To: design team
Subject: kick-off, robotic arowana

Schools, university labs and public aquaria keep asking our catalogue desk for a robot fish that they can teach with, program and show. We will offer an autonomous robotic arowana: battery-powered, swimming with its tail, and recognisable at arm's length by its deep flat body, big scales and long fins. We expect to sell 100 a year.

What it must do:
- Swim at 0.5 m/s under our 433 MHz handset, and turn within a 0.4 m radius.
- On its own, cruise at 0.15 m/s or more and turn away from tank walls, pale or dark.
- Dive and climb with its nose at least 15 degrees down or up. Switched off, it hangs level and just floats.
- Run for 7 hours on a mean draw of 7 W, from the 7.4 V lithium supply common to our range. It recharges within 4 hours from our 8.4 V, 3 A charger.
- Be sealed to IP68 at 4 m, in fresh or pool water.

Handling:
- It fits our carrying case, 720 x 300 x 230 mm inside, fins included, and weighs no more than 3.5 kg.
- Pupils will touch it. No moving gap may admit the 12 mm test finger, a held fish must go limp, and wet charging contacts must be dead.
- Somebody will lift it by the tail, either way up: allow 30 N.
- A school technician can change any drive with hand tools, cutting no cable and potting nothing.

Money: 2,500 euro to make, and no more than 8,000 euro of tooling in all.

We assemble, paint and test in house. Around us are the usual suppliers: foundries, sheet-metal and machine shops, plastics and rubber moulders, printing bureaus, spring makers, platers, circuit-board houses and catalogue dealers.

# The design

Positions are in millimetres: x back from the snout, z up from the lowest fin.

**1. What the water asks**
- A tail works well when beat rate times sweep is 0.2 to 0.4 of the speed. For 0.5 m/s at 2 Hz that is a sweep of up to 0.10 m.
- A tail fin of about 0.0104 m² crossing the water at 0.8 m/s feels ½ × 1000 × 0.8² × 1.2 × 0.0104 = 4 N.
- At 4 m the pressure is 0.04 N/mm².
- To hover, the fish must displace its own weight.

**2. Flood the body, keep a small hull dry**
An arowana's body, 530 mm long and 75 cm² in mean section, holds about 4 litres. Sealed, it would have to weigh 4 kg, over the limit, and need bellows at every joint. So the scaled shells flood, and a dry hull inside carries the fish at 3.0 kg. Three slots in the back let the air out.

**3. Three joints, not one**
A tight turn needs about 60 degrees of bend. One joint would open 1.05 rad × 32 mm = 34 mm at the flank; three at 20 degrees open 11 mm at most. The axes stand at x 404, 466 and 504, closer together as the body narrows. They reach ±35, ±35 and ±30 degrees. J1 alone, at ±20 degrees, sweeps the fin's middle through 2 × 182 × sin 20° = 124 mm.

**4. Closing the gaps on fingers**
At 35 degrees, J1's bare seam would open about 20 mm. Skirts on the first two links run on under the shell ahead, by 14.5 and 7.5 degrees. The remaining gaps are an estimated 10 to 12 mm. A soft sleeve would close them fully but hide the scales, so the model has hard seams. A child's fingertip can still enter, and J2 could press on it with 3.0 N m / 0.025 m = 120 N. The electronics must answer that (decision 10), but they act only once the finger is caught. So before release a soft sleeve must cover each seam after all, with scales moulded on it, and too taut for a fingertip to push it into the gap; its pull on the servos, J3's above all, its room under the long fins and round the dorsal fin's root, which starts at J1's seam, and its mould's cost have to be worked out.

**5. Torque, joint by joint**
The 4 N acts near x 586:

| Joint | Lever | Needed | Servo, rated / stall |
|---|---|---|---|
| J1 | 182 mm | 0.73 N m | 0.96 / 3.0 |
| J2 | 120 mm | 0.48 N m | 0.96 / 3.0 |
| J3 | 82 mm | 0.33 N m | 0.38 / 1.15 |

At ±20 degrees and 2 Hz a joint peaks at 251 deg/s; the servos reach 540 unloaded. The table counts drag only. At the ends of the stroke, turning back some 0.8 kg of water with the fin takes about 0.8 × 9.8 = 8 N. At J1 and J3 that is more than the rated torque, though less than at stall, and it returns with each stroke: its root mean square, 8 × 0.182 / √2 = 1.03 N m and 8 × 0.082 / √2 = 0.46 N m, is still over the rating. So before release the beat or sweep must be cut, or the time at full speed limited, and the motors' heat tested. J3 has little margin even on drag alone. A 40 x 20 mm servo there would need a box 27 mm wide in a body 35 mm wide, leaving 4 mm a side for walls and swing, so it gets a 23 x 12 mm one. Catalogue servos suit the cost aim better than our own gearboxes.

**6. A dry box for each servo**
Wires or rods from servos in the hull would need moving seals and would slacken. Instead each tail servo stands in a milled acetal box. The aluminium lid holds bearing and lip seal, and passes heat to the water. A stainless shaft slides over the servo's spline with 0.6 mm of end play, so the servo carries no thrust. Under each box a stub pin turns in a plastic bush on the same axis.

Arms above and below join each box to the next link. Two 4 mm dowels carry the torque into the next lid. On the small lid they stand 10 mm apart, so 3.0 N m gives no more than 300 N each.

Lifted by the tail, the fish puts 30 N × 0.26 m = 7.8 N m on J3. Its bearing and bush lie 36 mm apart, so each takes about 215 N sideways. That is much for the small bearing and for the stub's seat in acetal, and must be tested.

**7. A hull that opens from the side**
A split along the flank bares everything at once; an end cap would mean drawing out one long stack. The hull is printed nylon with 3.5 mm walls, ribs and two struts. The groove in its flange is milled, 1.9 mm deep, and squeezes a 2.5 mm cord by 24 %. Twenty-six M2.5 screws close it. A fork at the rear holds the first box, 57 mm high, in a 57.5 mm opening; a shim fills the rest.

**8. Diving with a sliding weight**
A piston that changes the fish's volume needs another moving seal against the water. A brass weight of 0.38 kg sliding ±25 mm inside the hull needs none. With the centre of mass an estimated 8 mm under that of buoyancy, it tilts the fish by atan(0.38 × 25 / (3.0 × 8)) = 22 degrees. Its servo turns a 25 mm crank against 0.09 N m, with 0.58 rated.

**9. Seeing walls**
Sonar would cost more and is blind close up. Three infrared rangefinders look through the chin and both eyes. Water absorbs their light: I expect 0.24 m on a pale wall and 0.17 m on a dark one. The front one sits 19 mm behind the snout's tip, so 0.22 and 0.15 m remain ahead of it. A 0.32 m turn at 0.2 m/s needs about 0.14 m. That sets the cruising speed; full speed is for open water under the handset.

**10. Power, stop and leads**
- Six 18650 cells of 3.0 Ah give 9.0 Ah × 7.4 V = 67 Wh. Cells of 2.4 Ah would give 53 Wh, and fall short of 7 hours at 7 W once they had lost 8 %.
- The tail servos hang on one switched rail. The controller reads their currents and drops the rail on a jam, when the fish is held or out of the water, or on the handset's stop.
- The pitch servo has a rail of its own. Cut off together with the tail in a dive or climb, it would leave the weight where it is, and the fish would float tilted. So the button stops the tail at once, but a timer keeps the controller and the pitch servo on for one second more, to centre the weight; a quarter turn of the crank takes about 90 / 330 = 0.27 s. The controller also centres it whenever it drops the tail's rail itself, since it can't notice the button after that.
- Charging contacts stay dead until the charger's plug bridges a pilot contact.
- Each 3.4 mm tail lead has a compression gland at both ends and a screw-clamp plug inside the hull. A servo comes out with its lead, and nothing is cut.
- Clamps beside J1 and J2 keep the bending away from the glands.

**11. Skin and fins at a hundred a year**
Moulds for ten shells would far exceed 8,000 euro, so the shells are sintered in PA12 and painted. Walls run from 3 mm at the body to 2.2 at the tail, and thin toward sliding edges. Sintered halves shrink unlike, so one round spigot sets the body's halves lengthwise and the other holes are slots 0.8 mm longer than wide. Fins are silicone from simple two-part moulds. The tail fin has a spring-steel spine.

**12. Trim**
Brass in the throat balances the heavy tail; a brass bar on the hull's floor and foam on its roof keep the fish upright. Plates on outside studs take up the scatter of each build with the hull shut.

**Making**
- Sintered PA12: shells, bezels, hull, cover, sensor bracket.
- Milled: servo boxes, lids, tail post.
- Turned: shafts, pins, guide rods, pivot sleeves, port and gland bushes, nipples, caps, eye windows.
- Laser-cut: arms, spine and its clamp, plates, shim, crank and its link, windows, foam; also the pitch bracket, which is then bent.
- Sawn: brass keel, ballast bar and sliding weight; EPDM gland sleeves.
- Etched and reflowed: both circuit boards.
- Pressed silicone: fins.
- Bought: servos, cells, bearings, seals, sensors, connectors, screws.

**Assembly**
1. Fit inserts, bushes, front rangefinder, two of the three windows, switch, socket, depth sensor and relief valve to the hull.
2. Screw in ballast, side rangefinders, pitch unit and boards; lay in the battery.
3. Build each servo box aside, pressing the lip seal into its lid after the shaft.
4. Shim the first box into the fork, then chain on the others, the tail post and the tail fin.
5. Plug in the leads, close the cover and test for leaks through the relief valve's port.
6. Hang the ballast plates under the hull, then close the shells from tail to head, laying fins and leads between their halves.
7. Trim from below.

For service, the shells come off by their screws; the hull opens only for what lies inside it, the tail servos' plugs included.

**Check against the brief**
- Case: met; 640 long, about 250 over the pectoral fins, 203 high, in 720 x 300 x 230.
- Mass: met, 3.0 kg of 3.5, which leaves 0.5 kg for the sleeves of decision 4.
- 7 hours: met at 7 W, 67 / 7 = 9.5 h with a new pack, and enough until the cells have lost a quarter; the draw itself is to be tested.
- Recharge: 9.0 Ah / 3 A = 3.0 h, plus the final taper; to be tested.
- Speed, 0.4 m turn and handset range: to be tested, at the beat that decision 5 leaves. Heavy tail links will bank the fish by an estimated 14 degrees in a turn.
- Cruise: set at 0.2 m/s for the 0.15 asked; to be tested.
- Wall avoidance: to be tested; a dark wall leaves only about 10 mm, or 0.05 s to react. A tighter turn or a rangefinder that sees farther in water has to be worked out first.
- Dive angle: 22 degrees by estimate; to be tested.
- Level, just afloat: to be tested and trimmed on each fish, with the sliding weight centred, as the pitch servo leaves it after the button (decision 10).
- IP68 at 4 m: to be tested, also on the servo boxes, which the hull's port doesn't reach. For pool water it isn't shown: chlorine attacks NBR seals, and aluminium lids beside stainless steel, so the seals' rubber and the lids' coating must be settled.
- Test finger: missed; the largest gaps are about 12 mm, and smaller fingers still enter. The sleeves of decision 4 have to be worked out first; the model doesn't have them.
- Limp when held, dead contacts: provided for; to be tested.
- Tail lift: to be tested at J3.
- Drive change: met, with screws, gland nipples and dowels that pull out; the hull and any opened servo box then need a new leak test.
- Likeness: to be judged on the first painted fish.
- Cost and tooling: not costed, and to be added up against 2,500 and 8,000 euro before release; printed shells, catalogue servos and simple fin moulds serve both, but the sleeves' moulds come on top.

design.py (build123d, millimetres) builds the pieces and their assembly, and ends with product, the parts list, where each made piece names the folder of its shop programs. Its other words: bodies: what moves as one, the first standing still; joins: how the copies of a body hold; joints: a tree, each at 0 in the pose drawn; holds_by: the pair that keeps a setting, or hand, or load; loops: pins that close a linkage; followers: pushed along until they touch; cables: drawn only; order: each copy with the way it comes from, and how far; show: about six seconds of the product at work; stands: false if it is held, hung or bolted down; pushed: stays until it is moved on; in_place: wound, tied or threaded where it sits; limbs: a latch, tab or flap that bends as part of its piece; yearly: how many are made in a year; spec: the ratings, loads, sizes and flows of such a product; drives: what moves each axis; balances: it walks, flies, swims or balances. Part 1 of 4:

FILE: design.py
"""Robotic arowana: flooded scaled shells round a dry hull, three servo joints in the tail, a sliding pitch weight.
x runs from the snout to the tail, z is up, the left flank is -y."""

import math
from bisect import bisect
from functools import cache
from types import SimpleNamespace as Sizes

from build123d import *


# ---------------------------------------------------------------- axes
J1_X, J2_X, J3_X = 404, 466, 504  # each pivot lies just behind its seam
J1_RANGE, J2_RANGE, J3_RANGE = 35, 35, 30
AXIS_Z = 118

# ---------------------------------------------------------------- skin
# x, half width, belly, back, fullness above, fullness below, height of the widest line
BODY_ROWS = [
    (0, 2, 134, 138, 2, 2, 136), (1, 5, 130.5, 141, 2, 2, 136), (3, 8, 126, 143.5, 2, 2, 135.5), (8, 12, 116, 147, 2.1, 2, 134),
    (15, 15.5, 104, 149.5, 2.2, 2, 132), (25, 19.5, 92, 152, 2.3, 2, 129), (45, 26, 73, 156.5, 2.4, 2, 124),
    (66, 32.5, 59, 162, 2.4, 2.1, 120), (87, 37.5, 49.5, 167, 2.4, 2.1, 118), (118, 42, 41.5, 172, 2.4, 2.1, 117),
    (160, 45, 33, 177.5, 2.3, 2.1, 116), (200, 45, 28.5, 182.5, 2.2, 2, 116), (250, 43, 26, 186.5, 2.2, 2, 116),
    (300, 40, 26, 189, 2.2, 2, 117), (350, 36, 28.5, 190, 2.3, 2, 118), (400, 32, 39, 188.5, 2.4, 2.1, 118),
    (450, 26.5, 54, 178.5, 2.5, 2.3, 118), (475, 23.2, 66, 170.5, 2.6, 2.5, 118), (495, 19.6, 80, 158, 2.7, 2.7, 118),
    (508, 16.8, 87, 151.5, 2.7, 2.7, 118), (526, 12, 88.5, 148, 2.6, 2.6, 118), (540, 7.6, 84, 152, 2.6, 2.6, 118),
    (562, 3.6, 74, 162, 2.6, 2.6, 118),
]
RIM_W, RIM_H, LEAST_RELIEF = 1.7, 0.6, 0.3  # the raised edge of a scale
BEVEL = Sizes(above=0.5, below=2.5, run=3.5)  # the walls round a scale or plate slope by `run`, from above the skin to below it
EDGE_WALL, EDGE_RUN = 1.2, 11  # a shell thins toward an edge that slides
SEAM_GAP = 1.2  # between two shells that move; at every angle they pass each other by about 1 mm, for sintering, paint and play
TAIL_SEAM = [(502.8, 175), (502.8, 150), (496.5, 140), (496.5, 109), (502.8, 99), (502.8, 65)]  # rear edge of link two
# A shell's nose (step in, length) and its neck (start, deepest place, end, depth in the flanks) slide under the edge ahead; `edges` are where its wall
# is thinnest. Its skirt (axis, degrees) runs on under that edge, so that a full bend opens about 12 mm at most, which can still admit a finger
BODY = Sizes(x0=0, x1=325.8, wall=3, relief=1.1, nose=None, neck=None, skirt=None, edges=(None, None))
WAIST = Sizes(x0=326.2, x1=399.4, wall=3, relief=1.1, nose=None, neck=None, skirt=None, edges=(None, 399))
LINK_1 = Sizes(x0=WAIST.x1 + SEAM_GAP, x1=464.4, wall=2.8, relief=1, nose=(2.1, 29), neck=(405, 419, 440, 2.6), skirt=(J1_X, 14.5), edges=(401, 464))
LINK_2 = Sizes(x0=LINK_1.x1 + SEAM_GAP, x1=TAIL_SEAM[0][0], wall=2.5, relief=0.7, nose=(2, 20), neck=(466, 478, 498, 2.9), skirt=(J2_X, 7.5), edges=(466, 497))
TAIL = Sizes(x0=TAIL_SEAM[2][0] + SEAM_GAP, x1=531, wall=2.2, relief=0.4, nose=(2.1, 22), neck=(498, 509, 525, 1.1), skirt=None, edges=(508, None))
SKIRT_Y, SKIRT_WALL, SKIRT_LAP = 8, (0.2, 1.3), 2  # from the middle plane; its faces under the skin; degrees that it reaches back into the nose
PANEL_SEAMS = [[(282.5, 195), (282, 130), (281, 75), (276, 20)], [(367.5, 195), (368, 140), (367.5, 92), (363.5, 64), (358.5, 22)]]
SEAM_W, SEAM_DEPTH = 0.6, 1.7
AIR_SLOTS, AIR_SLOT = (295, 345, 376), (11, 4)  # along the top of the back, behind the scales' rims; the air leaves by them as the shells flood

# rear edge of the gill cover, then the rear edge of each scale from its top to its bottom, front scales first
GILL_EDGE = [[(151, 184), (155, 167), (148, 158)], [(148, 158), (159, 147), (167, 124), (167, 92), (160, 65), (149, 48), (126, 34)]]
SCALE_EDGES = [
    [(164, 184), (178, 172), (185, 160), (181, 147), (171, 139), (159, 134)],
    [(180, 150), (190, 126), (187, 107), (196, 84), (192, 70), (178, 57), (147, 48)],
    [(206, 188), (201, 173), (181, 163)], [(200, 175), (211, 158), (205, 139), (187, 127)], [(204, 141), (216, 118), (212, 95), (193, 82)],
    [(190, 72), (200, 52), (192, 24)], [(211, 97), (220, 73), (212, 51), (197, 42)],
    [(234, 191), (225, 171), (208, 159)], [(223, 173), (238, 152), (230, 130), (213, 117)], [(229, 132), (240, 105), (232, 83), (217, 72)],
    [(231, 85), (239, 61), (229, 22)],
    [(260, 193), (252, 166), (236, 151)], [(250, 168), (265, 140), (256, 114), (237, 103)], [(255, 116), (264, 87), (255, 68), (236, 53)],
    [(254, 70), (262, 48), (256, 21)],
    [(279, 193), (289, 173), (277, 152), (262, 139)], [(276, 154), (288, 121), (280, 98), (261, 85)], [(279, 100), (288, 69), (280, 21)],
    [(307, 194), (300, 179), (286, 170)], [(298, 181), (313, 157), (305, 135), (285, 119)], [(304, 137), (315, 111), (309, 85), (285, 67)],
    [(308, 87), (317, 64), (310, 21)],
    [(333, 195), (327, 172), (310, 156)], [(325, 174), (340, 153), (334, 130), (312, 109)], [(333, 132), (343, 106), (338, 83), (314, 62)],
    [(336, 85), (345, 60), (339, 22)],
    [(361, 195), (355, 171), (337, 152)], [(353, 173), (367, 146), (363, 128), (340, 105)], [(361, 130), (372, 105), (368, 82), (342, 59)],
    [(366, 84), (375, 62), (370, 26)],
    [(388, 195), (382, 170), (365, 150)], [(380, 172), (393, 143), (389, 126), (369, 105)], [(387, 128), (400, 105), (395, 84), (372, 61)],
    [(393, 86), (404, 62), (401, 33)],
    [(414, 193), (411, 169), (389, 147)], [(409, 171), (420, 142), (415, 125), (397, 107)], [(413, 127), (425, 104), (422, 83), (401, 62)],
    [(420, 85), (429, 64), (428, 40)],
    [(441, 187), (435, 166), (417, 146)], [(433, 168), (446, 140), (441, 123), (422, 105)], [(439, 125), (452, 102), (444, 81), (426, 63)],
    [(442, 83), (453, 64), (454, 49)],
    [(466, 180), (459, 162), (443, 143)], [(458, 165), (472, 138), (465, 120), (449, 106)], [(463, 122), (474, 100), (468, 82), (450, 63)],
    [(466, 84), (472, 73), (476, 60)],
    [(491, 168), (482, 156), (468, 141)], [(480, 158), (491, 134), (487, 119), (471, 102)], [(485, 121), (498, 100), (491, 81), (470, 64)],
    [(508, 157), (501, 146), (488, 135)], [(501, 150), (516, 129), (512, 113), (495, 101)], [(510, 115), (518, 99), (518, 76)],
    [(516, 156), (526, 141), (520, 132)], [(519, 133), (527, 125), (520, 118)], [(519, 119), (527, 111), (520, 104)], [(519, 105), (526, 96), (520, 81)],
]
SCALE_LAP = 70  # how far a scale reaches forward under its neighbours
PORES = [(169, 157), (194, 152), (219, 143), (246, 134), (269, 116), (296, 103), (321, 98), (356, 96), (383, 96), (411, 96), (435, 95), (459, 94)]  # lateral line
PORE_D = 2.4
# plates of the head: depth at the front, depth at the rear, sides; one of even depth is a groove
HEAD_PLATES = [
    (1.4, 0.8, [[(81, 144), (96, 148), (118, 138)], [(118, 138), (119, 117)], [(119, 117), (100, 121), (81, 119)], [(81, 119), (82, 131), (81, 144)]]),  # upper cheek
    (1.4, 0.8, [[(80, 116), (100, 118.5), (118, 114.5)], [(118, 114.5), (115, 90), (108, 76), (97, 64), (84, 60)], [(84, 60), (74, 77), (69, 91), (62, 103)],
                [(62, 103), (72, 108), (80, 116)]]),  # lower cheek
    (1.4, 0.9, [[(121, 137), (127, 135)], [(127, 135), (126, 108), (128, 80), (126, 60)], [(126, 60), (116, 53), (99, 61)],
                [(99, 61), (111, 75), (118, 90), (121.5, 113), (121, 137)]]),  # front gill plate
    (1.7, 0.7, [[(130, 135), (140, 141), (146, 153)], [(146, 153), (156, 144), (163, 123), (163.5, 92), (157, 68)], [(157, 68), (146, 63), (131, 62)],
                [(131, 62), (131, 80), (129, 108), (130, 135)]]),  # gill cover
    (0.8, 1.5, [[(106, 151), (117, 143), (129, 138.5), (138, 143.5), (143, 153)], [(143, 153), (128, 150), (115, 151), (106, 151)]]),  # temple
    (1.4, 0.7, [[(103, 155), (116, 154), (129, 153), (144, 157)], [(144, 157), (152, 167), (148, 184)], [(148, 184), (99, 178)], [(99, 178), (102, 164), (103, 155)]]),  # nape
    (1.2, 0.7, [[(78, 148), (90, 151), (101, 151)], [(101, 151), (99.5, 159)], [(99.5, 159), (86, 157), (71, 152)], [(71, 152), (78, 148)]]),  # brow
    (1.3, 0.7, [[(64, 154), (85, 159.5), (99, 162)], [(99, 162), (96, 176)], [(96, 176), (60, 168)], [(60, 168), (64, 154)]]),  # crown
    (1.5, 0.7, [[(16, 156), (18, 146), (26, 136), (32, 125), (38, 116)], [(38, 116), (37.5, 130), (41, 141), (49, 150)], [(49, 150), (46, 163)], [(46, 163), (16, 156)]]),  # snout
    (1.8, 1.8, [[(-2, 132.5), (6, 131.5), (20, 125), (32, 113), (43, 101), (52, 90), (61, 74), (68, 53)], [(68, 53), (70.5, 53)],
                [(70.5, 53), (63, 75), (54, 91), (44.5, 102.5), (33.5, 114.5), (21, 127), (6, 133.5), (-2, 134.5)], [(-2, 134.5), (-2, 132.5)]]),  # mouth
    (1.2, 1.2, [[(40, 112), (50, 100), (59, 88), (68, 73), (77, 57)], [(77, 57), (79, 58)], [(79, 58), (69.5, 74), (60.5, 89), (51, 101), (41, 113)], [(41, 113), (40, 112)]]),  # upper jaw
    (1.3, 1.3, [[(56.5, 100), (62, 96), (68, 90)], [(68, 90), (68.8, 90.9)], [(68.8, 90.9), (62.8, 96.9), (57.2, 101)], [(57.2, 101), (56.5, 100)]]),  # crease under the eye
    (1.6, 1.6, [[(109, 76.5), (124, 75)], [(124, 75), (124, 76.2)], [(124, 76.2), (109, 77.7)], [(109, 77.7), (109, 76.5)]]),  # crease across the front gill plate
    (1.1, 0.8, [[(-2, 127), (7, 126), (18, 120), (29, 109), (40, 97), (48, 87), (56, 73), (62, 52)], [(62, 52), (-2, 52)], [(-2, 52), (-2, 127)]]),  # chin
]
# creases: depth, line; on the temple, behind the nape, over and round the eye, on the cheek and on the front gill plate
CREASES = [(1.8, [(111, 150), (119, 146), (128, 143)]), (1.8, [(155, 161.5), (159, 161.5), (163, 161)]), (1.9, [(156, 164.5), (162, 169), (170, 174)]),
           (1, [(73, 149), (77, 146.5), (82, 146)]), (1, [(66, 148.5), (73.5, 143.5), (78.5, 135)]), (1.8, [(78.5, 116), (78.7, 112), (81, 109.5)]),
           (1.7, [(109, 80), (112.5, 79.5), (116, 78)])]
CREASE_W = 0.9
NOSTRIL, NOSTRIL_RIM = (33, 136.5, 3.5), 6.5
# x, z, diameter: flood ports under the eye, a pit in the lip and three in the temple
HEAD_HOLES = [NOSTRIL, (53, 106, 5.5), (53, 101, 6), (43.5, 104, 2.5), (137, 146, 2), (133.5, 143.7, 1.5), (130, 141.7, 1.5)]
LINK_1_HOLE = (460.5, 85.5, 4.4)  # left open, since a screw's boss would stand in the way of link two's skirt
SIGHT_Z, SIGHT_SLOT = 122, (16, 6.5)  # opening in the chin for the forward rangefinder
CHIN_GROOVE = Sizes(x=(13, 60), y=4, w=1.2, depth=1.8)  # one on either side of the jaw's keel

EYE_AT, EYE_TOE, EYE_RISE = (58.5, -30.3, 125.5), 16.5, 3
EYE_D, EYE_T, EYE_DOME, EYE_OPENING = 32, 2, 1.4, 27
BEZEL_D, BEZEL_TOP_D, BEZEL_T, BEZEL_SHIFT = 39, 34, 4.2, 2.2
EYE_SEAT, BOND = 1.4, 0.1
EYE_NOTCH = Sizes(turn=-17, w=3.8, reach=1.5)  # opens the bezel's seat into the flood port under it; degrees from straight down toward the tail

# shell screws go in from the left: x, z, thickness of what they clamp between the halves
LUG_T, LUG_R, TONGUE_T, FRONT_TONGUE_PLAY = 6, 4, 3, 0.4  # the anal fin's front tongue has play to work in as the fin bends
HULL_LUGS = [(152, 169), (280, 179), (203, 39), (282, 39), (342, 177.5), (342, 39)]
DORSAL_SCREWS = [(405, 180.5), (411.5, 180), (445, 175), (451.5, 173.5)]  # the front pair lies wholly behind the seam
ANAL_FRONT_SCREWS, ANAL_SCREWS, ANAL_PEG = [(374, 38.5), (383, 40.5)], [(444, 58), (451.5, 61.5)], (430, 53.5)
FLOAT_SCREW = (419.5, 166)
BODY.screws = [(*p, LUG_T) for p in HULL_LUGS[:4]] + [(*p, 0) for p in [(21, 141), (55, 151), (40, 93), (216, 177), (250, 177), (321, 179), (250, 39), (321, 40)]]
WAIST.screws = [(*p, LUG_T) for p in HULL_LUGS[4:]] + [(*p, TONGUE_T + 2 * FRONT_TONGUE_PLAY) for p in ANAL_FRONT_SCREWS]
WAIST.screws += [(*p, 0) for p in [(368, 177.5), (366, 50.5), (384, 53.5)]]  # the last clears link one's skirt
LINK_1.screws = [(*p, TONGUE_T) for p in DORSAL_SCREWS + ANAL_SCREWS] + [(*p, 0) for p in [FLOAT_SCREW, (420.5, 64), (440, 69.5)]]
LINK_2.screws = [(*p, 0) for p in [(473, 72), (483.5, 156)]]  # both clear the arms
TAIL.screws = [(*p, 0) for p in [(512, 147), (507.5, 91.8), (515.5, 91.8)]]  # the lower two clear the arm
# On either side of a joint the halves of a shell clamp the leads that cross it, in the middle plane, so that they bend there and lie still at their glands.
# Each clamp: x, slope, the heights of its leads from that of J3 up, and the screw that shuts it
CLAMPS = [Sizes(x=389, slope=0, leads=(62, 66.4), screw=WAIST.screws[-1][:2]), Sizes(x=420, slope=0, leads=(70.4, 74.8), screw=LINK_1.screws[-2][:2]),
          Sizes(x=455.5, slope=11, leads=(76.1,), screw=ANAL_SCREWS[1]), Sizes(x=477, slope=11, leads=(80.3,), screw=LINK_2.screws[0][:2])]
JAW = Sizes(length=5, t=5, rim=3.3, bore=3.1, mouth=4.2, flare=1.2)  # of a clamp; it squeezes a lead by a tenth
TAIL_MOUNTS = Sizes(z=(120, 137), d=8, seat=8.8, well=5.8)  # two sunk screws hold the tail shell's right half to the post
MOUNT_D, MOUNT_SEAT, SADDLE_PLAY, SADDLE_LAND = 7.5, 2, 0.2, 1  # bosses and ribs by which a link's shell sits on its servo box; a rib's blunt front horn
BOSS_D, SPIGOT_D, LOCATOR_D, SPIGOT_H, SPIGOT_PLAY = 6.4, 4.4, 4.2, 1.2, 0.5
# Two sintered halves shrink unlike: by up to 0.8 mm along the body, and 0.5 from the waist's belly to its back. The body's are set by one round spigot near
# its middle, the waist's by those in its belly; the other sockets and screw holes of the left halves are slots, at these degrees from the fish's axis
BODY_DATUM, SLOT_STRETCH = BODY.screws[7][:2], 0.8
SLOTS = {(x, z): 0 for x, z, _ in BODY.screws if (x, z) != BODY_DATUM} | {(x, z): 90 for x, z, _ in WAIST.screws if z > AXIS_Z}
SCREW_WELL_D, SCREW_SEAT = 4.9, 3
# The wells of the anal fin's front screws leave the belly at a flat angle; their lips end square, before they thin out.
# Each: degrees from straight down toward the tail, and how far out the lip ends
WELL_LIPS, WELL_LIP_W = [(35, 7.2), (13, 6.2)], 3.4
SMALL_TAPPING = Sizes(d=2.2, head=4.2, head_h=1.8, pilot=1.7, clear=2.5)
LARGE_TAPPING = Sizes(d=3.5, head=6.6, head_h=2.9, pilot=2.8, clear=4)

# ---------------------------------------------------------------- fins
FIN_GAP, FLUTE_DEPTH = 0.8, 0.85
DORSAL_EDGE = [(398, 190.5), (419, 197), (447, 202), (488, 203), (528, 200), (549, 192), (557, 180), (550, 167), (528, 154.5)]
ANAL_EDGES = [[(359, 28), (373, 14), (388, 3)], [(388, 3), (417, 0), (458, 6), (499, 21), (529, 43), (542, 66), (539, 76), (532, 82.5)]]
FIN_BASE_END = 508  # here both long fins leave the body
DORSAL_TONGUE, ANAL_FRONT_TONGUE, ANAL_TONGUE, TONGUE_DEPTH = (LINK_1.x0, 457), (369, 390), (425, 457), 11.5
DORSAL = Sizes(thick=((470, 170), 4), thin=((500, 215), 2.8), ray_angle=22, ray_pitch=9, flute=0.5, rays=9, first_ray=(400, 181))
ANAL = Sizes(thick=((440, 52), 4), thin=((460, 0), 2.8), ray_angle=-36, ray_pitch=8, flute=0.5, rays=19, first_ray=(360, 22))
TAIL_TOP = [(532.5, 148), (544, 156), (559, 167), (577, 175), (593, 179)]
TAIL_RIM = [(593, 179), (615, 173), (627, 158), (635, 143), (640, 117), (635, 90), (626, 74), (614, 61), (592, 55)]
TAIL_BOTTOM = [(592, 55), (573, 60), (556, 70), (542, 81), (532.5, 88)]
CAUDAL = Sizes(thick=((550, 118), 4.4), thin=((640, 118), 2.8), hub=(455, 117), rays=11, ray_step=4.5, flute=0.4, reach=(100, 195))
RAY_JOINTS = Sizes(first=108, pitch=4, count=15, w=1, depth=0.25)  # fine grooves across the tail fin's rays, on arcs about their hub
ROOT_SCALES = [(539, 4), (548, 5), (557, 6)]  # rear edge and count of each column of small scales
ROOT_SCALE, ROOT_PITCH = (13, 7.8), 14
PECTORAL_AT, PECTORAL_DROOP = (130, -27, 54), 15
PECTORAL_EDGES = [
    [(0, -0.5), (4, -9), (11, -27), (21, -46), (38, -66), (57, -81), (76, -92), (95, -98), (112, -101)], [(112, -101), (112, -100)],
    [(112, -100), (103, -95), (100, -89)], [(100, -89), (92, -79), (90, -69)], [(90, -69), (80, -54), (81, -40)],
    [(81, -40), (70, -28), (66, -15)], [(66, -15), (52, -11), (38, -6)],
]
PECTORAL = Sizes(thick=((10, -5), 4.6), thin=((110, -100), 2.7), root=((0, -0.5), (38, -6)), flutes=[
    ([(5, -6), (26, -45), (63, -78), (113, -98)], (2, 6, 6.5, 4)), ([(10, -6), (36, -41), (66, -66), (104, -87)], (2, 7, 9.5, 10)),
    ([(16, -6), (41, -31), (66, -50), (93, -66)], (2.5, 7, 10, 12)), ([(23, -7), (44, -22), (63, -33), (85, -42)], (2.5, 6, 9, 11)),
    ([(32, -7), (46, -14), (60, -20), (78, -26)], (2, 4, 7, 9))])
PELVIC_AT, PELVIC_DROOP = (285, -15.5, 32.5), 56
PELVIC_EDGES = [[(0, 0), (10, -9), (20, -18), (39, -31), (58, -38)], [(58, -38), (58, -37)], [(58, -37), (52, -26), (48, -18), (43, -8)], [(43, -8), (35, -5), (31, -0.5)]]
PELVIC = Sizes(thick=((8, 0), 3.8), thin=((58, -38), 2.7), root=((0, 0), (31, -0.5)), flutes=[
    ([(5, -1), (21, -15), (39, -27), (60, -36)], (1.5, 3, 3.5, 3)), ([(11, -1), (25, -12), (40, -21), (57, -29)], (1.5, 3, 4, 4)),
    ([(17, -1), (29, -9), (41, -16), (54, -22)], (1.5, 3, 3.5, 4)), ([(24, -1), (33, -6), (42, -11), (51, -15)], (1.5, 2.5, 3, 4))])
ROOT_TONGUE, ROOT_BEAD, ROOT_BARB, ROOT_INSET = 5, 2.5, 0.6, 3  # the keyed root of a paired fin
SPINE_T, SPINE_KEY_D = 0.6, 6  # steel sheet in the tail fin
SPINE_TANG = Sizes(x=518.5, z=120, width=26, screw_x=524, screw_pitch=15, play=0.3)
SPINE_BLADE = [(537, 13), (588, 31), (602, 13)]  # x, half height
SPINE_KEYS = [(548, 0), (566, 0), (582, 15), (582, -15), (590, 0)]

# ---------------------------------------------------------------- tail joints
SPLINE_D, SPLINE_ROOT_D, SPLINE_TEETH = 5.9, 5.3, 25  # the servo makers' 25-tooth output
SPLINE_PLAY, SPLINE_MOUTH = 0.6, 6.3  # over the spline's end, so that a tall servo doesn't lift the lid; the socket's lead-in
SHAFT_D, SHAFT_TRACK_D, SHAFT_END_D, SHAFT_CONE = 8, 10, 7.6, 0.7  # journal, the seal's track, the square's corners; the cone leads the lip onto the track
SQUARE, SQUARE_PLAY = 6, 0.03
BEARING_PRESS, BEARING_PLAY = 0.004, 0.01  # journal k5, seat H7: only the inner ring is tight, so that the balls keep their play; the outer lies between lip and seal
SEAL_CORD, SEAL_RIB, SEAL_SUNK = 1, 0.5, 0.2  # the lip seal's step lies so far over the bearing
LID_GROOVE_W, LID_GROOVE_DEPTH, SERVO_PLAY, SERVO_CORNER, RIDGE_FILLET = 1.5, 0.75, 0.1, 1.5, 3.5
SERVO_SUNK, SERVO_PAD = 1.4, (10, 10, 2)  # a servo's top under the rim, and the foam that holds it down
LID_DOWEL = Sizes(d=2, length=6, depth=3.5, tight=1.95)
ARM_DOWEL = Sizes(d=4, length=8, depth=5, tight=3.98)
DOWEL_PLAY, REAM_STOCK, REAM_ROOM = 0.02, 0.2, 0.5
DOWEL_SLOT = 0.3  # a lid takes its first dowel in a slot, so much longer than wide, that points at the other's round hole: their distance may stray, and the flanks carry the torque
ARM_T, ARM_EYE_R, ARM_RIM, ARM_LIFT, ARM_FILLET = 3, 7.5, 4, 0.8, 5  # lift: between a lid's boss and the arm that turns above it
PAD_W, PAD_CORNER, PAD_TAP_DEPTH, FOOT_TAP_DEPTH, SHAFT_TAP_DEPTH, MOUNT_DEPTH = 16, 3, 5.8, 8, 6, 5.3
STUB = Sizes(d=3.98, out=4.5, plug=8, depth=4.5, hole=7.9, proud=0.1, drop=1)  # drop: from the box down to the lower arm
LEAD_D, LEAD_HOLE, LEAD_WELL = 3.4, 3.6, (8, 1)  # three fine-stranded cores of AWG 22 in a filled, round jacket
# A lead has a compression gland at either end: screwed home, the nipple shortens a rubber sleeve from 3.6 to 3.1 in its bore, and the sleeve closes on the jacket.
NIPPLE = Sizes(d=7, pitch=0.75, length=5.8, relief=(0.5, 1.2), nose=(6.1, 1.2), flats=8, head=2, mouth=5.2)
PACKING = Sizes(d=6.2, free=3.6, room=3.1, floor=1.2, boss_r=5.5)
SHAFT_WASHER, WASHER, OUTPUT_DEPTH = (9, 0.8), (7, 0.5), 6
BUSH = Sizes(d=5.5, bore=4.04, length=4, flange=9.5, flange_t=0.75)
# A link's weight goes from its shaft's shoulder through the bearing to a lip in the lid; a load from below meets the stub pin at the bush's flange, after 0.15 of play.
# Heights count from a box's rim. The arms from the joint ahead lie on its lid's pad and under its foot; `mounts` (z, side) take the screws of its link's shell.
LARGE = Sizes(case=(40, 20, 36.5), nose=10, collar=(13, 1.2), spline_h=4, box_h=44, land=1, relief=(4.5, 1.8), corner=4, front=-33.5, waist_r=5.5,
              lid_t=4, boss_r=10.5, bearing=(16, 5, 10.6), bearing_z=1.5, lip=13.6, shoulder=9.6, seal=(18, 4), lead_x=-14, arm_x=J1_X - J2_X,
              screw=(2.5, 10), screws=[(-29.5, 15), (-29.5, -15), (0, 14.5), (0, -14.5), (14.5, 0)], lobe_r=4, nose_r=17, dowel=(5.2, 14.2),
              pad=8, pad_dowels=[(-29.5, 0), (-15.5, 0)], pad_screws=[(-22.5, 5), (-22.5, -5)], foot=49, foot_screw=(-29, 5), foot_r=4, mounts=[(-14, 1), (-32, 1)])
SMALL = Sizes(case=(23, 12, 24), nose=6, collar=(8, 0.5), spline_h=3, box_h=31.5, land=0.8, relief=(3, 1.2), corner=2.5, front=-20.2, waist_r=4.5,
              lid_t=3, boss_r=8, bearing=(12, 3.5, 9.2), bearing_z=0.8, lip=10.6, shoulder=9, seal=(14, 3), lead_x=-12, arm_x=J2_X - J3_X,
              screw=(2, 8), screws=[(-20, 10.5), (-20, -10.5), (10.3, 0)], lobe_r=3, nose_r=2.2, dowel=(10.3, 3.6),
              pad=18, pad_dowels=[(-16.5, 5), (-16.5, -5)], pad_screws=[(-13, 0)], foot=39, foot_screw=(-16.5, 7.5), foot_r=3, mounts=[(-35.2, -1), (-35.2, 1)])
SMALL_PAD_END, FORK_NOTCH = -9, (-17.5, 2.8)  # the lead of the small box passes through the notch of its lower arm
PODS = [(LARGE, J1_X, 133), (LARGE, J2_X, 137), (SMALL, J3_X, 131)]  # axis, height of the rim
TAIL_ARM_W, TAIL_ARM_HOLES, TAIL_ARM_END, TAIL_EYE_R = 9, (16.6, 22.4), 25.5, 6
POST_X, POST_W, POST_NOSE, POST_FILLET, POST_TAP_DEPTH, POST_PLAY, CLAMP_T = (518, 529.5), 10, 6, 3.5, 5.8, 0.25, 3
LEDGE_W, LEDGE_LEAD_IN, LEDGE_DOWEL = 18, 1, Sizes(length=14, tight=3.95)  # the dowels stand proud, to be pulled when the tail comes off
# The fork's jaws are milled wider than the first box by a shim, which is picked from 0.3 to 0.7; its root stands clear, and the cutter runs out into it.
FORK_SHIM, FORK_PLAY, FORK_RELIEF = 0.5, 0.5, 6
UPPER_LEDGE = Sizes(z=PODS[0][2] + LARGE.pad, t=7, end=393, way=1)
LOWER_LEDGE = Sizes(z=PODS[0][2] - LARGE.foot - FORK_SHIM, t=5, end=380, way=-1)

# ---------------------------------------------------------------- dry hull
HULL_OUTLINE = [(40, 104), (62, 76), (100, 57), (172, 54.5), (192, 44), (335, 45), (369, 53), (369, 173), (215, 172.5), (100, 157), (40, 140)]
HULL_REAR = HULL_OUTLINE[6][0]
HULL_CORNER, HULL_WALL, LUG_LENGTH = 16, 3.5, 14
HULL_GAP, HULL_GAP_HEAD, HULL_HEAD = 3.8, 6.3, (82, 110)  # under the skin; wider behind the eyes
SPLIT_Y, FLANGE_W, COVER_FLANGE_T, HULL_FLANGE_T = -9, 6.5, 4, 6.5
HULL_CORD, HULL_GROOVE, HULL_GROOVE_IN, SEAL_LIP_IN, COVER_SCREW_IN = 2.5, (3.3, 1.9), 7.2, 12, 3.4  # the groove is milled, and squeezes the cord by 24 %
COVER_SCREWS = [(45, 134), (68, 145), (100, 154), (133, 158), (167, 163), (200, 167), (232, 169), (264, 169), (298, 169), (330, 169), (363, 167),
                (366, 133), (366, 107), (366, 80), (360, 53), (328, 48), (296, 48), (264, 48), (230, 47), (196, 48), (167, 58), (137, 59),
                (110, 60), (86, 68), (63, 81), (44, 108)]
COVER_DOWELS, COVER_DOWEL, COVER_DOWEL_PLAY = [(116, 156), (312, 48)], Sizes(d=3, length=8, depth=5, tight=2.95), 0.1
COVER_INSERT, KEEL_INSERT, INSERT_ROOM = Sizes(d=2.5, hole=3.5, length=4), Sizes(d=4, hole=5, length=6), 1.5
RIB_X, RIB_T, RIB_Y, STRUTS, STRUT_D = (232, 306), 3, 27, [(222, 108), (327, 100)], 9
UPRIGHT, LEFT, RIGHT, FORE, AFT, FLIP = (0, 0, 0), (90, 0, 0), (-90, 0, 0), (0, -90, 0), (0, 90, 0), (180, 0, 0)  # turn a piece's z that way
# each port: thread or bore, printed neck (diameter, length), and the bush (shank, flange, length) that is bonded in it
SWITCH = Sizes(x=75, y=0, z=55, turn=FLIP, d=8, pitch=0.75, neck=(13, 29), bush=(10, 13, 9), head=(12, 1.5), thread=10, hole=14, button=(6, 2.5), guide=4, travel=1.5)
GAUGE = Sizes(x=98, y=0, z=56, turn=FLIP, d=10, pitch=0.75, neck=(16, 16), bush=(12, 15, 9), head=(14, 3.5), thread=9)
SOCKET = Sizes(x=122, y=0, z=45, turn=FLIP, d=10, pitch=0.75, neck=(16, 22), bush=(12, 15, 9), head=(13, 3), thread=12, hole=18.4, core=5.4, room=7, contacts=1.75)
VENT = Sizes(x=233, y=8, z=171.5, turn=UPRIGHT, d=10, pitch=0.75, neck=(16, 10), bush=(12, 15, 9), head=(14, 5), thread=9, spanner=12, bore=5)
GLAND = Sizes(x=365, turn=AFT, d=NIPPLE.d, neck=(14, 13), bush=(9, 10.5, 11))
GLANDS = [Sizes(y=y, z=z, **vars(GLAND)) for y, z in ((13, 67), (3.5, 72.5), (3.5, 61.5))]  # for the leads of J1, J2 and J3
PORTS = (SWITCH, GAUGE, SOCKET, VENT, *GLANDS)
PORT_FLANGE_T, THREAD_RELIEF, SOLDER_TAG = 2, (0.6, 1.5), 3
PORT_RECESS = (2.6, 0.75)  # over the thread, deep: holds a 1 mm O-ring
CAP_D, CAP_H, CAP_STEM, CAP_BORE, SOCKET_SEAL_D = 17, 5.5, (8, 6.2), 5.8, 5.5  # the stem has the M8 x 1 thread of a plug to IEC 61076-2-104
GAUGE_BORES, SPANNER_HOLES = [(6.5, 6), (3.4, 9), (1.5, 13)], (9, 2, 2)
# The rangefinders stand upright, with their lenses close behind the windows. The front one sits in the hull's snout, right behind the chin.
RANGER, RANGER_LENS, RANGER_GAP, RANGER_PLAY, RANGER_RECESS = (16.7, 11, 1.2), (16.7, 6, 4), 0.2, 0.2, 0.6
RANGER_BACK = RANGER[2] + RANGER_LENS[2] + RANGER_GAP
WINDOW, WINDOW_T, WINDOW_RIM, WINDOW_Y = (19.7, 14, 2), 2, 1.3, 20  # high, wide, corner
SNOUT_X, SNOUT_SLOT, SIDE_SIGHT_X = 17, (13, 6), 65  # the slot lets the lead's plug through
SENSOR_BLOCK = Sizes(x=(58, 76), half_w=WINDOW_Y - RANGER_BACK + RANGER_RECESS, z=(109, 131.5), wall=2.5, foot_x=85, foot_t=3, screws=[(81, 114), (81, 126.5)])
CELL_D, CELLS = 18.6, (3, 2)  # 18650 cells across and high
BATTERY = Sizes(x=143, y=-2, z=121, length=70)
BAY_WALL, BAY_PLAY, PAD_SIZE, PAD_T, PAD_SQUEEZE = 2, 0.5, (50, 20), 6, 2
BOARD_Y, BOARD_T, BOARD_CORNER, BOARD_HOLE, BOARD_EDGE, BOARD_POST_D = 12, 1.6, 2, 2.4, 3.5, 6
# keyed wire-to-board connectors, JST PH (2 A) and XH (3 A), Phoenix MC 1,5 with screw clamps (8 A) and XT30 (20 A): the housing reaches `depth` to either side of its row of pins
PH = Sizes(pitch=2, end=1.95, depth=(-2.8, 1.7), floor=1.5, height=6, plug=8, drill=0.75)
XH = Sizes(pitch=2.5, end=2.45, depth=(-3.4, 2.35), floor=2, height=7, plug=9.8, drill=0.95)
MC = Sizes(pitch=3.5, end=2.45, depth=(-3, 4.25), floor=2.3, height=9.2, plug=18.4, drill=1.2, clamps=(10.5, 11.1))
XT30 = Sizes(pitch=5, end=2.6, depth=(-2.6, 2.6), floor=4.5, height=10.7, plug=17, drill=1.8)
PLUG_WALL, PLUG_GRIP, PLUG_KEY, PIN_TAIL, LINK_PINS = 0.8, 0.04, 1.6, 3.4, 12
# each socket: family, pins, place on its board, turn
MAIN_BOARD = Sizes(x=228, z=136, size=(80, 42), sockets={
    "right": (PH, 5, (-24, 17), 0), "front": (PH, 5, (-8, 17), 0), "depth": (PH, 5, (8, 17), 0), "left": (PH, 5, (24, 17), 0), "link": (PH, LINK_PINS, (35.5, 1), 90)})
POWER_BOARD = Sizes(x=313, z=137, size=(80, 46), sockets={
    "switch": (PH, 2, (-27, 19), 0), "charge": (XH, 4, (-15, 19), 0), "thermistor": (PH, 2, (-4, 19), 0), "battery": (XT30, 2, (7, 18.5), 0),
    "link": (PH, LINK_PINS, (-35.5, 0), 270),
    "pitch": (MC, 3, (-21, -18), 0), "J3": (MC, 3, (-7, -18), 0), "J2": (MC, 3, (7, -18), 0), "J1": (MC, 3, (21, -18), 0)})
# The keel in the throat and the floats in link one balance the tail; the bar on the hull's floor and the floats on top keep the fish upright.
# With leads and paint it weighs and displaces 3.0 kg, its centre of mass 8 mm under that of buoyancy; the heavy tail banks it by 14 degrees in the gait's turn.
KEEL = Sizes(x=110.5, z=87.3, y=9, length=39, height=23, width=29, holes=(-0.5, 14.5), screw=35)
BALLAST = Sizes(x=230, z=62.2, y=-0.5, length=40, height=10, width=20, holes=(-15.5, 15.5), screw=25)
BALLAST_POST_D = 10
# Up to five plates of 5 g (in water) hang on each of two studs under the hull; they are changed through slots in the belly, with the fish shut.
TRIM = Sizes(length=28, width=13, t=2, plates=2, studs=[(156, 53.5), (301, 44)], stud=22, play=1)
# Up to five plates of 19 g lie under the centre of buoyancy, outside the hull, and take up the scatter of the build; in all the trim goes 77 g down and 67 g up.
STACK = Sizes(x=242.5, y=9, z=53, length=68, width=21, plates=3, studs=(-20, 20), play=0.8)
FLOAT, FLOAT_X, FLOAT_Y = (108, 17, 7), (157, 297), 12  # two strips on the hull's roof
LINK_FLOAT = Sizes(outline=[(403, 151.5), (450, 151.5), (450, 165), (425, 171.5), (403, 171.5)], t=15, corner=2)  # one in either half of link one
BOX_FLOAT = (LARGE.foot, 30, 10)  # on the first lower arm, before the second servo box: high, wide, thick

# ---------------------------------------------------------------- pitch unit
WEIGHT, WEIGHT_X, WEIGHT_Z = (50, 34, 28), 187, 84  # it passes 2 mm or more from the bar, the battery's bay and the bracket's screws
GUIDE_D, ROD_D, ROD_PITCH, ROD_TAP = 6, 5.9, 17, 7
# The stroke runs from one dead centre of the crank to the other and ends 1.5 mm short of the flanges, so that no angle of the servo can jam the weight.
CRANK_R, CRANK_T, CRANK_RANGE, PITCH_LINK, PITCH_LINK_T = 25, 3, 90, 80, 3
OVERRUN = 2  # from the weight to a flange, at the end of the servo's range
CRANK_RISE = CRANK_R / 2  # of the servo's axis over the weight's pin, for an even stroke
CRANK_X = WEIGHT_X + math.sqrt(PITCH_LINK**2 - (CRANK_R - CRANK_RISE) ** 2)
CRANK_Z = WEIGHT_Z + CRANK_RISE
BRACKET = Sizes(span=WEIGHT[0] + 2 * (CRANK_R + OVERRUN), height=WEIGHT[2], t=2, y=24, tip_y=-7, bend_r=2, corner=2, screws=(-38, 38))
SLEEVE = Sizes(d=4.9, hole=5, bore=3.2, collar=(8, 2.7), length=3.2)  # its collar lifts the link over the screw in the crank's hub
CRANK_EYES, PITCH_LINK_W = (6.5, 4.5), 10
PITCH_SERVO = Sizes(case=(40.4, 20, 36.7), nose=10.1, collar=(13, 1.6), spline_h=3.8, ears=(54.5, 2.5), ear_holes=(49.5, 10, 4.4), ears_below_top=10, lead=4)
PITCH_SERVO_Y = -WEIGHT[1] / 2 + PITCH_SERVO.collar[1] + PITCH_SERVO.spline_h + 0.1  # the case's top
EAR_Y = PITCH_SERVO_Y + PITCH_SERVO.ears_below_top

# ---------------------------------------------------------------- cable ways
RISER_X, CHARGE_RISER_X, LANE_Z, LANE_END = 95, 101.5, 143.4, 181  # up before the battery, and over it
TAIL_LANE, TAIL_DROP_Z = -20, (GLANDS[0].z, 88, 88)  # down to the glands; the lead of J1 passes between the other two
LEAD_RUN, LEAD_BEND = 4, 3.1  # straight on from a gland or clamp to the next corner; the tail leads' radius, in diameters
PASSING, UNDER_BOXES = [(436, -7, 76), (440, 4, 75)], (72, 76, 83.2)  # where the leads of J2 and J3 pass each other in link one; where each lead turns up
UNDER_KEEL, BESIDE_KEEL = 72.6, 17
PITCH_LEAD = Sizes(d=3, out=10.6, z=123.7, gap_x=270.5, lane=-19)  # up behind the boards, and out between them
PACK_LEADS = Sizes(d=2.6, lane=-20)
AERIAL_PAD, AERIAL_TOP = (-37, 7), 160.5  # a quarter wave of wire along the hull's roof
SHOW_STEPS, BEAT, TURN_BEAT, TURN_BEND = 48, (15, 20, 18), (13, 13, 8), 20  # degrees that the joints beat, going straight and turning, and their bend in a turn

UP = (Align.CENTER, Align.CENTER, Align.MIN)
DOWN = (Align.CENTER, Align.CENTER, Align.MAX)
FAR = 70  # beyond either flank
COARSE = {2: 0.4, 2.5: 0.45, 3: 0.5, 4: 0.7}
CLEARANCE = {2: 2.4, 2.5: 2.9, 3: 3.4, 4: 4.5}
SINK = {2.5: 5.6, 3: 6.72}  # heads to ISO 10642
LEAD_IN, CHIP_ROOM = 0.3, 0.8


# ================================================================ forms
def ease(t):
    t = min(max(t, 0), 1)
    return t * t * (3 - 2 * t)


@cache
def row_slopes():
    rates = [[(v - u) / (b[0] - a[0]) for u, v in zip(a[1:], b[1:])] for a, b in zip(BODY_ROWS, BODY_ROWS[1:])]
    return [rates[0], *([2 * p * q / (p + q) if p * q > 0 else 0 for p, q in zip(a, b)] for a, b in zip(rates, rates[1:])), rates[-1]]


def station(x):
    """The row at x, on curves that pass through the given rows and never overshoot them."""
    k = min(max(bisect([row[0] for row in BODY_ROWS], x) - 1, 0), len(BODY_ROWS) - 2)
    h = BODY_ROWS[k + 1][0] - BODY_ROWS[k][0]
    t = (x - BODY_ROWS[k][0]) / h
    return [(1 + 2 * t) * (1 - t) ** 2 * a + t * (1 - t) ** 2 * h * p + t * t * (3 - 2 * t) * b + t * t * (t - 1) * h * q
            for a, b, p, q in zip(BODY_ROWS[k][1:], BODY_ROWS[k + 1][1:], row_slopes()[k], row_slopes()[k + 1])]


def section(x, inset, neck):
    """The body's outline across x, lying `inset` under the skin, and `neck` more in the flanks."""
    half, belly, back, above, below, mid = station(x)
    lean = [inset * math.hypot(1, (b - a) / 2) for a, b in zip(station(max(x - 1, 0)), station(x + 1))]
    half, belly, back = half - lean[0] - neck, belly + lean[1], back - lean[2]
    mid = min(max(mid, belly + 0.3 * (back - belly)), back - 0.3 * (back - belly))
    points = []
    for k in range(24):
        c, s = math.cos(k * math.pi / 12), math.sin(k * math.pi / 12)
        high, n = (back - mid, above) if s > 0 else (mid - belly, below)
        r = (abs(c) ** n + abs(s) ** n) ** (-1 / n)
        points.append(Vector(x, half * r * c, mid + high * r * s))
    return Wire([Edge.make_spline(points, periodic=True, parameters=list(range(25)))])


def skin(x0, x1, inset, step=12, neck=lambda x: 0):
    """The solid body from x0 to x1, `inset(x)` under the skin; the sections crowd toward the snout."""
    count = max(math.ceil((x1 - x0) / step), 3)
    shares = [k / count for k in range(count + 1)]
    if x0 < 10:
        crowd = 35 / math.sqrt((x1 - x0) * 60)
        shares = [(math.hypot(k / (count + 8) + 0.02, crowd) - math.hypot(0.02, crowd)) / (math.hypot(1.02, crowd) - math.hypot(0.02, crowd)) for k in range(count + 9)]
    return Solid.make_loft([section(x, inset(x), neck(x)) for x in (x0 + (x1 - x0) * s for s in shares)])


def outline(sides):
    """A flat face inside curves or lines through the given points; a line closes it."""
    edges = [Edge.make_spline([Vector(p) for p in side]) if len(side) > 2 else Edge.make_line(*side) for side in sides]
    if sides[-1][-1] != sides[0][0]:
        edges.append(Edge.make_line(sides[-1][-1], sides[0][0]))
    face = Face(Wire(edges))
    return face if face.normal_at().Z > 0 else -face


def across(face, y0, y1):
    """A face drawn in the side view, extruded across the fish."""
    return Solid.extrude(Plane.XZ.offset(-y0) * face, Vector(0, y1 - y0, 0))


def block(x, y, z):
    return Solid.make_box(x[1] - x[0], y[1] - y[0], z[1] - z[0], Plane((x[0], y[0], z[0])))


def peg(x, z, d, y0, y1):
    """A cylinder across the fish."""
    return Solid.make_cylinder(d / 2, abs(y1 - y0), Plane((x, min(y0, y1), z), z_dir=(0, 1, 0)))


def lapped(shapes):
    """What shows of each of the overlapping shapes, less the raised rim along its rear edge; the first lies on top."""
    cells, boxes = [], [shape.bounding_box() for shape in shapes]
    for k, shape in enumerate(shapes[1:], 1):
        near = [other for other, box in zip(shapes[:k], boxes) if box.max.X > boxes[k].min.X - RIM_W and box.max.Y > boxes[k].min.Y - 1 and box.min.Y < boxes[k].max.Y + 1]
        cells += [face for face in (Pos(-RIM_W, 0) * shape - near).faces() if face.area > 25]
    return cells


@cache
def scale_cells():
    def behind(sides, front):
        first, last = sides[0][0], sides[-1][-1]
        top = (first[0], 200) if first[1] > station(first[0])[2] else first
        bottom = (last[0], 15) if last[1] < station(last[0])[1] else last
        corners = [last, bottom, (front, bottom[1]), (front, top[1]), top, first]
        return outline([*sides, *([a, b] for a, b in zip(corners, corners[1:]) if a != b)])

    return lapped([behind(GILL_EDGE, 0)] + [behind([edge], edge[0][0] - SCALE_LAP) for edge in SCALE_EDGES])


def nose_step(shell, x):
    return shell.nose[0] * (1 - ease((x - shell.x0) / shell.nose[1])) if shell.nose else 0


def neck_depth(shell, x):
    if not shell.neck:
        return 0
    start, deepest, end, depth = shell.neck
    return depth * ease((x - start) / (deepest - start)) * ease((end - x) / (end - deepest))


def fullness(shell, x):
    """1 in the middle of a shell, 0 at an edge that slides."""
    front, rear = shell.edges
    return (ease((x - front) / EDGE_RUN) if front else 1) * (ease((rear - x) / EDGE_RUN) if rear else 1)


def under_skin(shell, x0, x1, depth, step):
    """The solid that lies `depth(x)` under a shell's skin."""
    return skin(x0, x1, lambda x: nose_step(shell, x) + depth(x), step, lambda x: neck_depth(shell, x))


def flank_y(x, z):
    """Where the left skin lies in the side view; 0 beyond the fish's outline."""
    half, belly, back, above, below, mid = station(min(max(x, 0), BODY_ROWS[-1][0]))
    high, n = (back - mid, above) if z > mid else (mid - belly, below)
    return -half * max(1 - (abs(z - mid) / high) ** n, 0) ** (1 / n)


def punch(cell, sink):
    """A prism across the fish in the shape of a cell, which narrows where it passes through the skin."""
    size, middle = cell.bounding_box().size, cell.center()
    narrow = [max(1 - 2 * BEVEL.run / length, 0.75) for length in (size.X, size.Y)]
    runs = [[edge @ (k / 8) for k in range(9)] for edge in cell.outer_wire().order_edges()]

    def levels(p):
        x, z = middle.X + narrow[0] * (p.X - middle.X), middle.Y + narrow[1] * (p.Y - middle.Y)
        y = flank_y(p.X, p.Y) + sink(p.X)
        return (p.X, -FAR, p.Y), (p.X, y - BEVEL.above, p.Y), (x, max(y, flank_y(x, z) + sink(x)) + BEVEL.below, z), (x, 12, z)

    rims = [Wire([Edge.make_spline([Vector(levels(p)[k]) for p in run], parameters=list(range(9))) for run in runs]) for k in range(4)]
    return Solid.make_loft(rims, ruled=True)


def hollow(shell, cell, front, rear, bevelled=True):
    """The tool that sinks a scale or plate into the left flank, `front` deep at its front and `rear` deep at its rear."""
    box = cell.bounding_box()
    x0, x1 = box.min.X, box.max.X

    def depth(x):
        ramp = rear + (front - rear) * ((x1 - min(x, x1)) / (x1 - x0)) ** 1.3
        return LEAST_RELIEF + (ramp - LEAST_RELIEF) * fullness(shell, x)

    floor = under_skin(shell, max(x0 - 1, shell.x0 - 1, front), min(x1, shell.x1) + 1, depth, 3.5 if any(shell.edges) else 9)
    span = block((shell.x0 - 0.5 if shell.x0 else -5, shell.x1 + 0.5), (-FAR, 1), (0, 220))
    prism = punch(cell, lambda x: nose_step(shell, x) + 0.8 * neck_depth(shell, x)) if bevelled else across(cell, -FAR, 1)
    standing = [*((x, z, PORE_D) for x, z in PORES), (*NOSTRIL[:2], NOSTRIL_RIM)]
    pores = [peg(x, z, d, -FAR, FAR) for x, z, d in standing if cell.is_inside((x, z))]
    return (prism & span).cut(floor, *pores).solids()

def scale_tools(shell):
    tools = []
    for cell in scale_cells():
        box = cell.bounding_box()
        if box.max.X > shell.x0 + 1 and box.min.X < shell.x1 - 1:
            tools += hollow(shell, cell, RIM_H + shell.relief, RIM_H)
    return tools


def seam_tools(shell):
    tools = []
    for line in PANEL_SEAMS:
        x0, x1 = min(x for x, _ in line), max(x for x, _ in line)
        if shell.x0 < x0 < shell.x1:
            front, rear = [(x - SEAM_W / 2, z) for x, z in line], [(x + SEAM_W / 2, z) for x, z in line[::-1]]
            tools += (across(outline([front, [front[-1], rear[0]], rear]), -FAR, 1) - skin(x0 - 2, x1 + 2, lambda x: SEAM_DEPTH)).solids()
    return tools


def clamp_place(clamp, z):
    """In the middle of a clamp, on the lead at the height z; x runs along the lead."""
    return Location((clamp.x, 0, z), (0, -clamp.slope, 0))


def clamp_jaw(clamp):
    """The left jaw of a clamp, and the arm from its screw's boss."""
    place = clamp_place(clamp, clamp.leads[0])
    jaw = place * block((-JAW.length / 2, JAW.length / 2), (-JAW.t, 1), (-JAW.rim, clamp.leads[-1] - clamp.leads[0] + JAW.rim))
    heel = (place * Pos(0, 0, -JAW.rim)).position
    reach = Vector(heel.X, heel.Z) - Vector(clamp.screw)
    arm = Location(clamp.screw, math.degrees(math.atan2(reach.Y, reach.X))) * belt([(reach.length, 0, JAW.length / 2 - 0.3), (0, 0, BOSS_D / 2 - 0.3)])
    return [jaw, across(arm, -JAW.t, 1)]


def clamp_grooves(clamp):
    """Flared at both ends, so that a lead doesn't bend over an edge."""
    end, grip = JAW.length / 2, JAW.length / 2 - JAW.flare
    side = [(grip, JAW.bore / 2), (end, JAW.mouth / 2), (end + JAW.flare, JAW.mouth / 2), (end + JAW.flare, 0)]
    groove = Solid.revolve(Face(Wire.make_polygon([*((-x, r) for x, r in side[::-1]), *side])), 360, Axis.X)
    return [clamp_place(clamp, z) * groove for z in clamp.leads]


def half_shell(shell, inner=(), pegs=()):
    """The left half of a shell: hollow, with its bosses, its clamps, the ribs in `inner`, its scales, its panel seams, its air slots and its skirt."""
    step = 4 if any(shell.edges) else 11
    outer = under_skin(shell, shell.x0, shell.x1, lambda x: 0, step)
    room = under_skin(shell, shell.x0 - 1 if shell.x0 else 6, shell.x1 + 1, lambda x: EDGE_WALL + (shell.wall - EDGE_WALL) * fullness(shell, x), step)
    bosses = [peg(x, z, BOSS_D, -FAR, -t / 2) if t else peg(x, z, BOSS_D + SLOT_STRETCH * ((x, z) in SLOTS), -FAR, 1) for x, z, t in [*shell.screws, *pegs]]
    clamps = [clamp for clamp in CLAMPS if shell.x0 < clamp.x < shell.x1]
    with BuildPart() as half:
        add(outer)
        split(bisect_by=Plane.XZ)
        add(room.cut(*bosses, *inner, *(part for clamp in clamps for part in clamp_jaw(clamp))), mode=Mode.SUBTRACT)
        add(scale_tools(shell), mode=Mode.SUBTRACT)
        if seams := seam_tools(shell):
            add(seams, mode=Mode.SUBTRACT)
        for clamp in clamps:
            add(clamp_grooves(clamp), mode=Mode.SUBTRACT)
        for x in AIR_SLOTS:
            if shell.x0 < x < shell.x1:
                with BuildSketch(Plane.XY.offset(station(x)[2])):
                    with Locations((x, 0)):
                        SlotOverall(*AIR_SLOT)
                extrude(amount=1.5 * shell.wall, both=True, mode=Mode.SUBTRACT)
        if shell.skirt:
            add(skirt(shell))
    return half.part


def skirt(shell):
    """The wall of a shell's nose, turned on about its joint's axis; it starts just inside that wall."""
    axis, angle = Axis((shell.skirt[0], 0, 0), (0, 0, -1)), shell.skirt[1]
    outside, inside = (section(shell.x0, shell.nose[0] + depth, 0) for depth in SKIRT_WALL)
    wall = Face(outside, [inside]) & block((0, 700), (-FAR, -SKIRT_Y), (0, 220))
    return Solid.revolve(wall.faces()[0].rotate(axis, -SKIRT_LAP), angle + SKIRT_LAP, axis)


def hole_or_slot(x, z, d, y0, y1):
    """The room for a screw or spigot in a left half."""
    if (x, z) not in SLOTS:
        return peg(x, z, d, y0, y1)
    return across(Location((x, z), SLOTS[x, z]) * slot_outline(d, SLOT_STRETCH), y0, y1)


def left_half(form, shell):
    """The half that takes the screws' heads, deep in their wells."""
    with BuildPart() as half:
        add(form)
        add([peg(x, z, SCREW_WELL_D, -FAR, -t / 2 - SCREW_SEAT) for x, z, t in shell.screws], mode=Mode.SUBTRACT)
        add([hole_or_slot(x, z, SMALL_TAPPING.clear, -t / 2 - SCREW_SEAT - 1, 1) for x, z, t in shell.screws], mode=Mode.SUBTRACT)
        add([hole_or_slot(x, z, LOCATOR_D + SPIGOT_PLAY, -SPIGOT_H - 0.2, 1) for x, z, t in shell.screws if not t], mode=Mode.SUBTRACT)
    return half.part


def shell_screw_length(shell):
    return 6.5 if shell is TAIL else 9.5


def right_half(form, shell, pegs=()):
    """The half that the screws cut into; its spigots pass through lugs and fins, or enter the left half."""
    with BuildPart() as half:
        add(form.mirror(Plane.XZ))
        add([peg(x, z, SPIGOT_D if t else LOCATOR_D, -t / 2 if t else -SPIGOT_H, t / 2 + 1) for x, z, t in [*shell.screws, *pegs]])
        add([peg(x, z, SMALL_TAPPING.pilot, -FAR, shell_screw_length(shell) - t / 2 - SCREW_SEAT + 0.8) for x, z, t in shell.screws], mode=Mode.SUBTRACT)
    return half.part


# ================================================================ shells
def eye_place(side):
    """Where an eye sits: z looks outward, y up. side is -1 on the left."""
    toe, rise = math.radians(EYE_TOE), math.radians(EYE_RISE)
    out = Vector(-math.sin(toe) * math.cos(rise), side * math.cos(toe) * math.cos(rise), math.sin(rise))
    return Location(Plane((EYE_AT[0], -side * EYE_AT[1], EYE_AT[2]), x_dir=Vector(0, 0, 1).cross(out), z_dir=out))


def fin_place(at, droop, side):
    """Where a paired fin sits; the right one is the left one turned over."""
    return Location((at[0], -side * at[1], at[2]), (droop if side < 0 else 180 - droop, 0, 0))


def root_frame(fin):
    """x along a paired fin's root, y into the body; and the root's length."""
    (x0, y0), (x1, y1) = fin.root
    return Location((x0, y0, 0), (0, 0, math.degrees(math.atan2(y1 - y0, x1 - x0)))), math.dist(*fin.root)


def root_socket(fin, place):
    """The pad inside the shell that a fin's bead snaps behind, the room for the bead, and the slot for its tongue."""
    frame, length = root_frame(fin)
    along = (ROOT_INSET - 0.1, length - ROOT_INSET + 0.1)
    pad = block((0, length), (-2, ROOT_TONGUE), (-3.6, 3.6))
    slot = block(along, (-3, ROOT_TONGUE + 1), (-TONGUE_T / 2, TONGUE_T / 2))
    bead = block(along, (ROOT_TONGUE, ROOT_TONGUE + ROOT_BEAD + 0.5), (-TONGUE_T / 2 - 1, TONGUE_T / 2 + 1))
    seat = block((-0.3, length + 0.3), (-6, 0.05), (-fin.thick[1] / 2 - 0.3, fin.thick[1] / 2 + 0.3))
    return place * frame * pad, [place * frame * tool for tool in (slot, bead, seat)]


def crease(line):
    """A narrow strip along a line in the side view."""
    side = (Vector(line[-1]) - Vector(line[0])).normalized().rotate(Axis.Z, 90) * (CREASE_W / 2)
    upper, lower = ([(x + way * side.X, z + way * side.Y) for x, z in line[::way]] for way in (1, -1))
    return outline([upper, [upper[-1], lower[0]], lower])


@cache
def body_form():
    eye = eye_place(-1)
    eye_pad = eye * Pos(0, BEZEL_SHIFT, -BEZEL_T - EYE_SEAT) * Solid.make_cylinder(BEZEL_D / 2 + 1.6, 10)
    pectoral_pad, pectoral_slot = root_socket(PECTORAL, fin_place(PECTORAL_AT, PECTORAL_DROOP, -1))
    pelvic_pad, pelvic_slot = root_socket(PELVIC, fin_place(PELVIC_AT, PELVIC_DROOP, -1))
    plates = [tool for front, rear, sides in HEAD_PLATES for tool in hollow(BODY, outline(sides), front, rear, bevelled=front != rear)]
    (x0, x1), y = CHIN_GROOVE.x, CHIN_GROOVE.y
    groove = block((x0, x1), (-y - CHIN_GROOVE.w, -y), (0, AXIS_Z)) - skin(x0 - 2, x1 + 2, lambda x: CHIN_GROOVE.depth, 6)
    with BuildPart() as half:
        add(half_shell(BODY, [eye_pad, pectoral_pad, pelvic_pad]))
        add(plates, mode=Mode.SUBTRACT)
        add([tool for depth, line in CREASES for tool in hollow(BODY, crease(line), depth, depth, bevelled=False)], mode=Mode.SUBTRACT)
        with Locations(eye * Pos(0, BEZEL_SHIFT, -BEZEL_T)):
            Cylinder(BEZEL_D / 2 + BOND, 15, align=UP, mode=Mode.SUBTRACT)
            with Locations(Rot(0, 0, EYE_NOTCH.turn) * Pos(0, -BEZEL_D / 2)):
                Box(EYE_NOTCH.w, 2 * EYE_NOTCH.reach, 15, align=UP, mode=Mode.SUBTRACT)
        with Locations(eye):
            Cylinder(EYE_OPENING / 2, 20, mode=Mode.SUBTRACT)
        with BuildSketch(Plane.XZ):
            for x, z, d in HEAD_HOLES:
                with Locations((x, z)):
                    Circle(d / 2)
        extrude(amount=FAR, mode=Mode.SUBTRACT)
        with BuildSketch(Plane.YZ):
            with Locations((0, SIGHT_Z)):
                SlotOverall(*SIGHT_SLOT, rotation=90)
        extrude(amount=SNOUT_X, mode=Mode.SUBTRACT)
        add(groove.solids(), mode=Mode.SUBTRACT)
        for x, z in TRIM.studs:
            with BuildSketch():
                with Locations((x, 0)):
                    RectangleRounded(TRIM.length + 2 * TRIM.play, TRIM.width + 2 * TRIM.play, 3)
            extrude(amount=z, mode=Mode.SUBTRACT)
        for port in (SWITCH, SOCKET):
            with Locations((port.x, 0, port.z)):
                Cylinder(port.hole / 2, 30, mode=Mode.SUBTRACT)
        add(pectoral_slot + pelvic_slot, mode=Mode.SUBTRACT)
    return half.part


def tongue_outline(span, way, grow=0):
    """A tongue of the dorsal (way 1) or anal fin (way -1), from inside the fin into its shell."""
    xs = [span[0] - grow, sum(span) / 2, span[1] + grow]
    ridge = [station(x)[2 if way > 0 else 1] for x in xs]
    outer = [(x, z + way * (FIN_GAP + 0.6)) for x, z in zip(xs, ridge)]
    inner = [(x, z - way * (TONGUE_DEPTH + grow)) for x, z in zip(xs, ridge)][::-1]
    return outline([outer, [outer[-1], inner[0]], inner])


def tongue_slot(span, way, play=0):
    return across(tongue_outline(span, way, 0.2 + play), -TONGUE_T / 2 - play, 1)


@cache
def waist_form():
    with BuildPart() as half:
        add(half_shell(WAIST))
        add(tongue_slot(ANAL_FRONT_TONGUE, -1, FRONT_TONGUE_PLAY), mode=Mode.SUBTRACT)
    return half.part
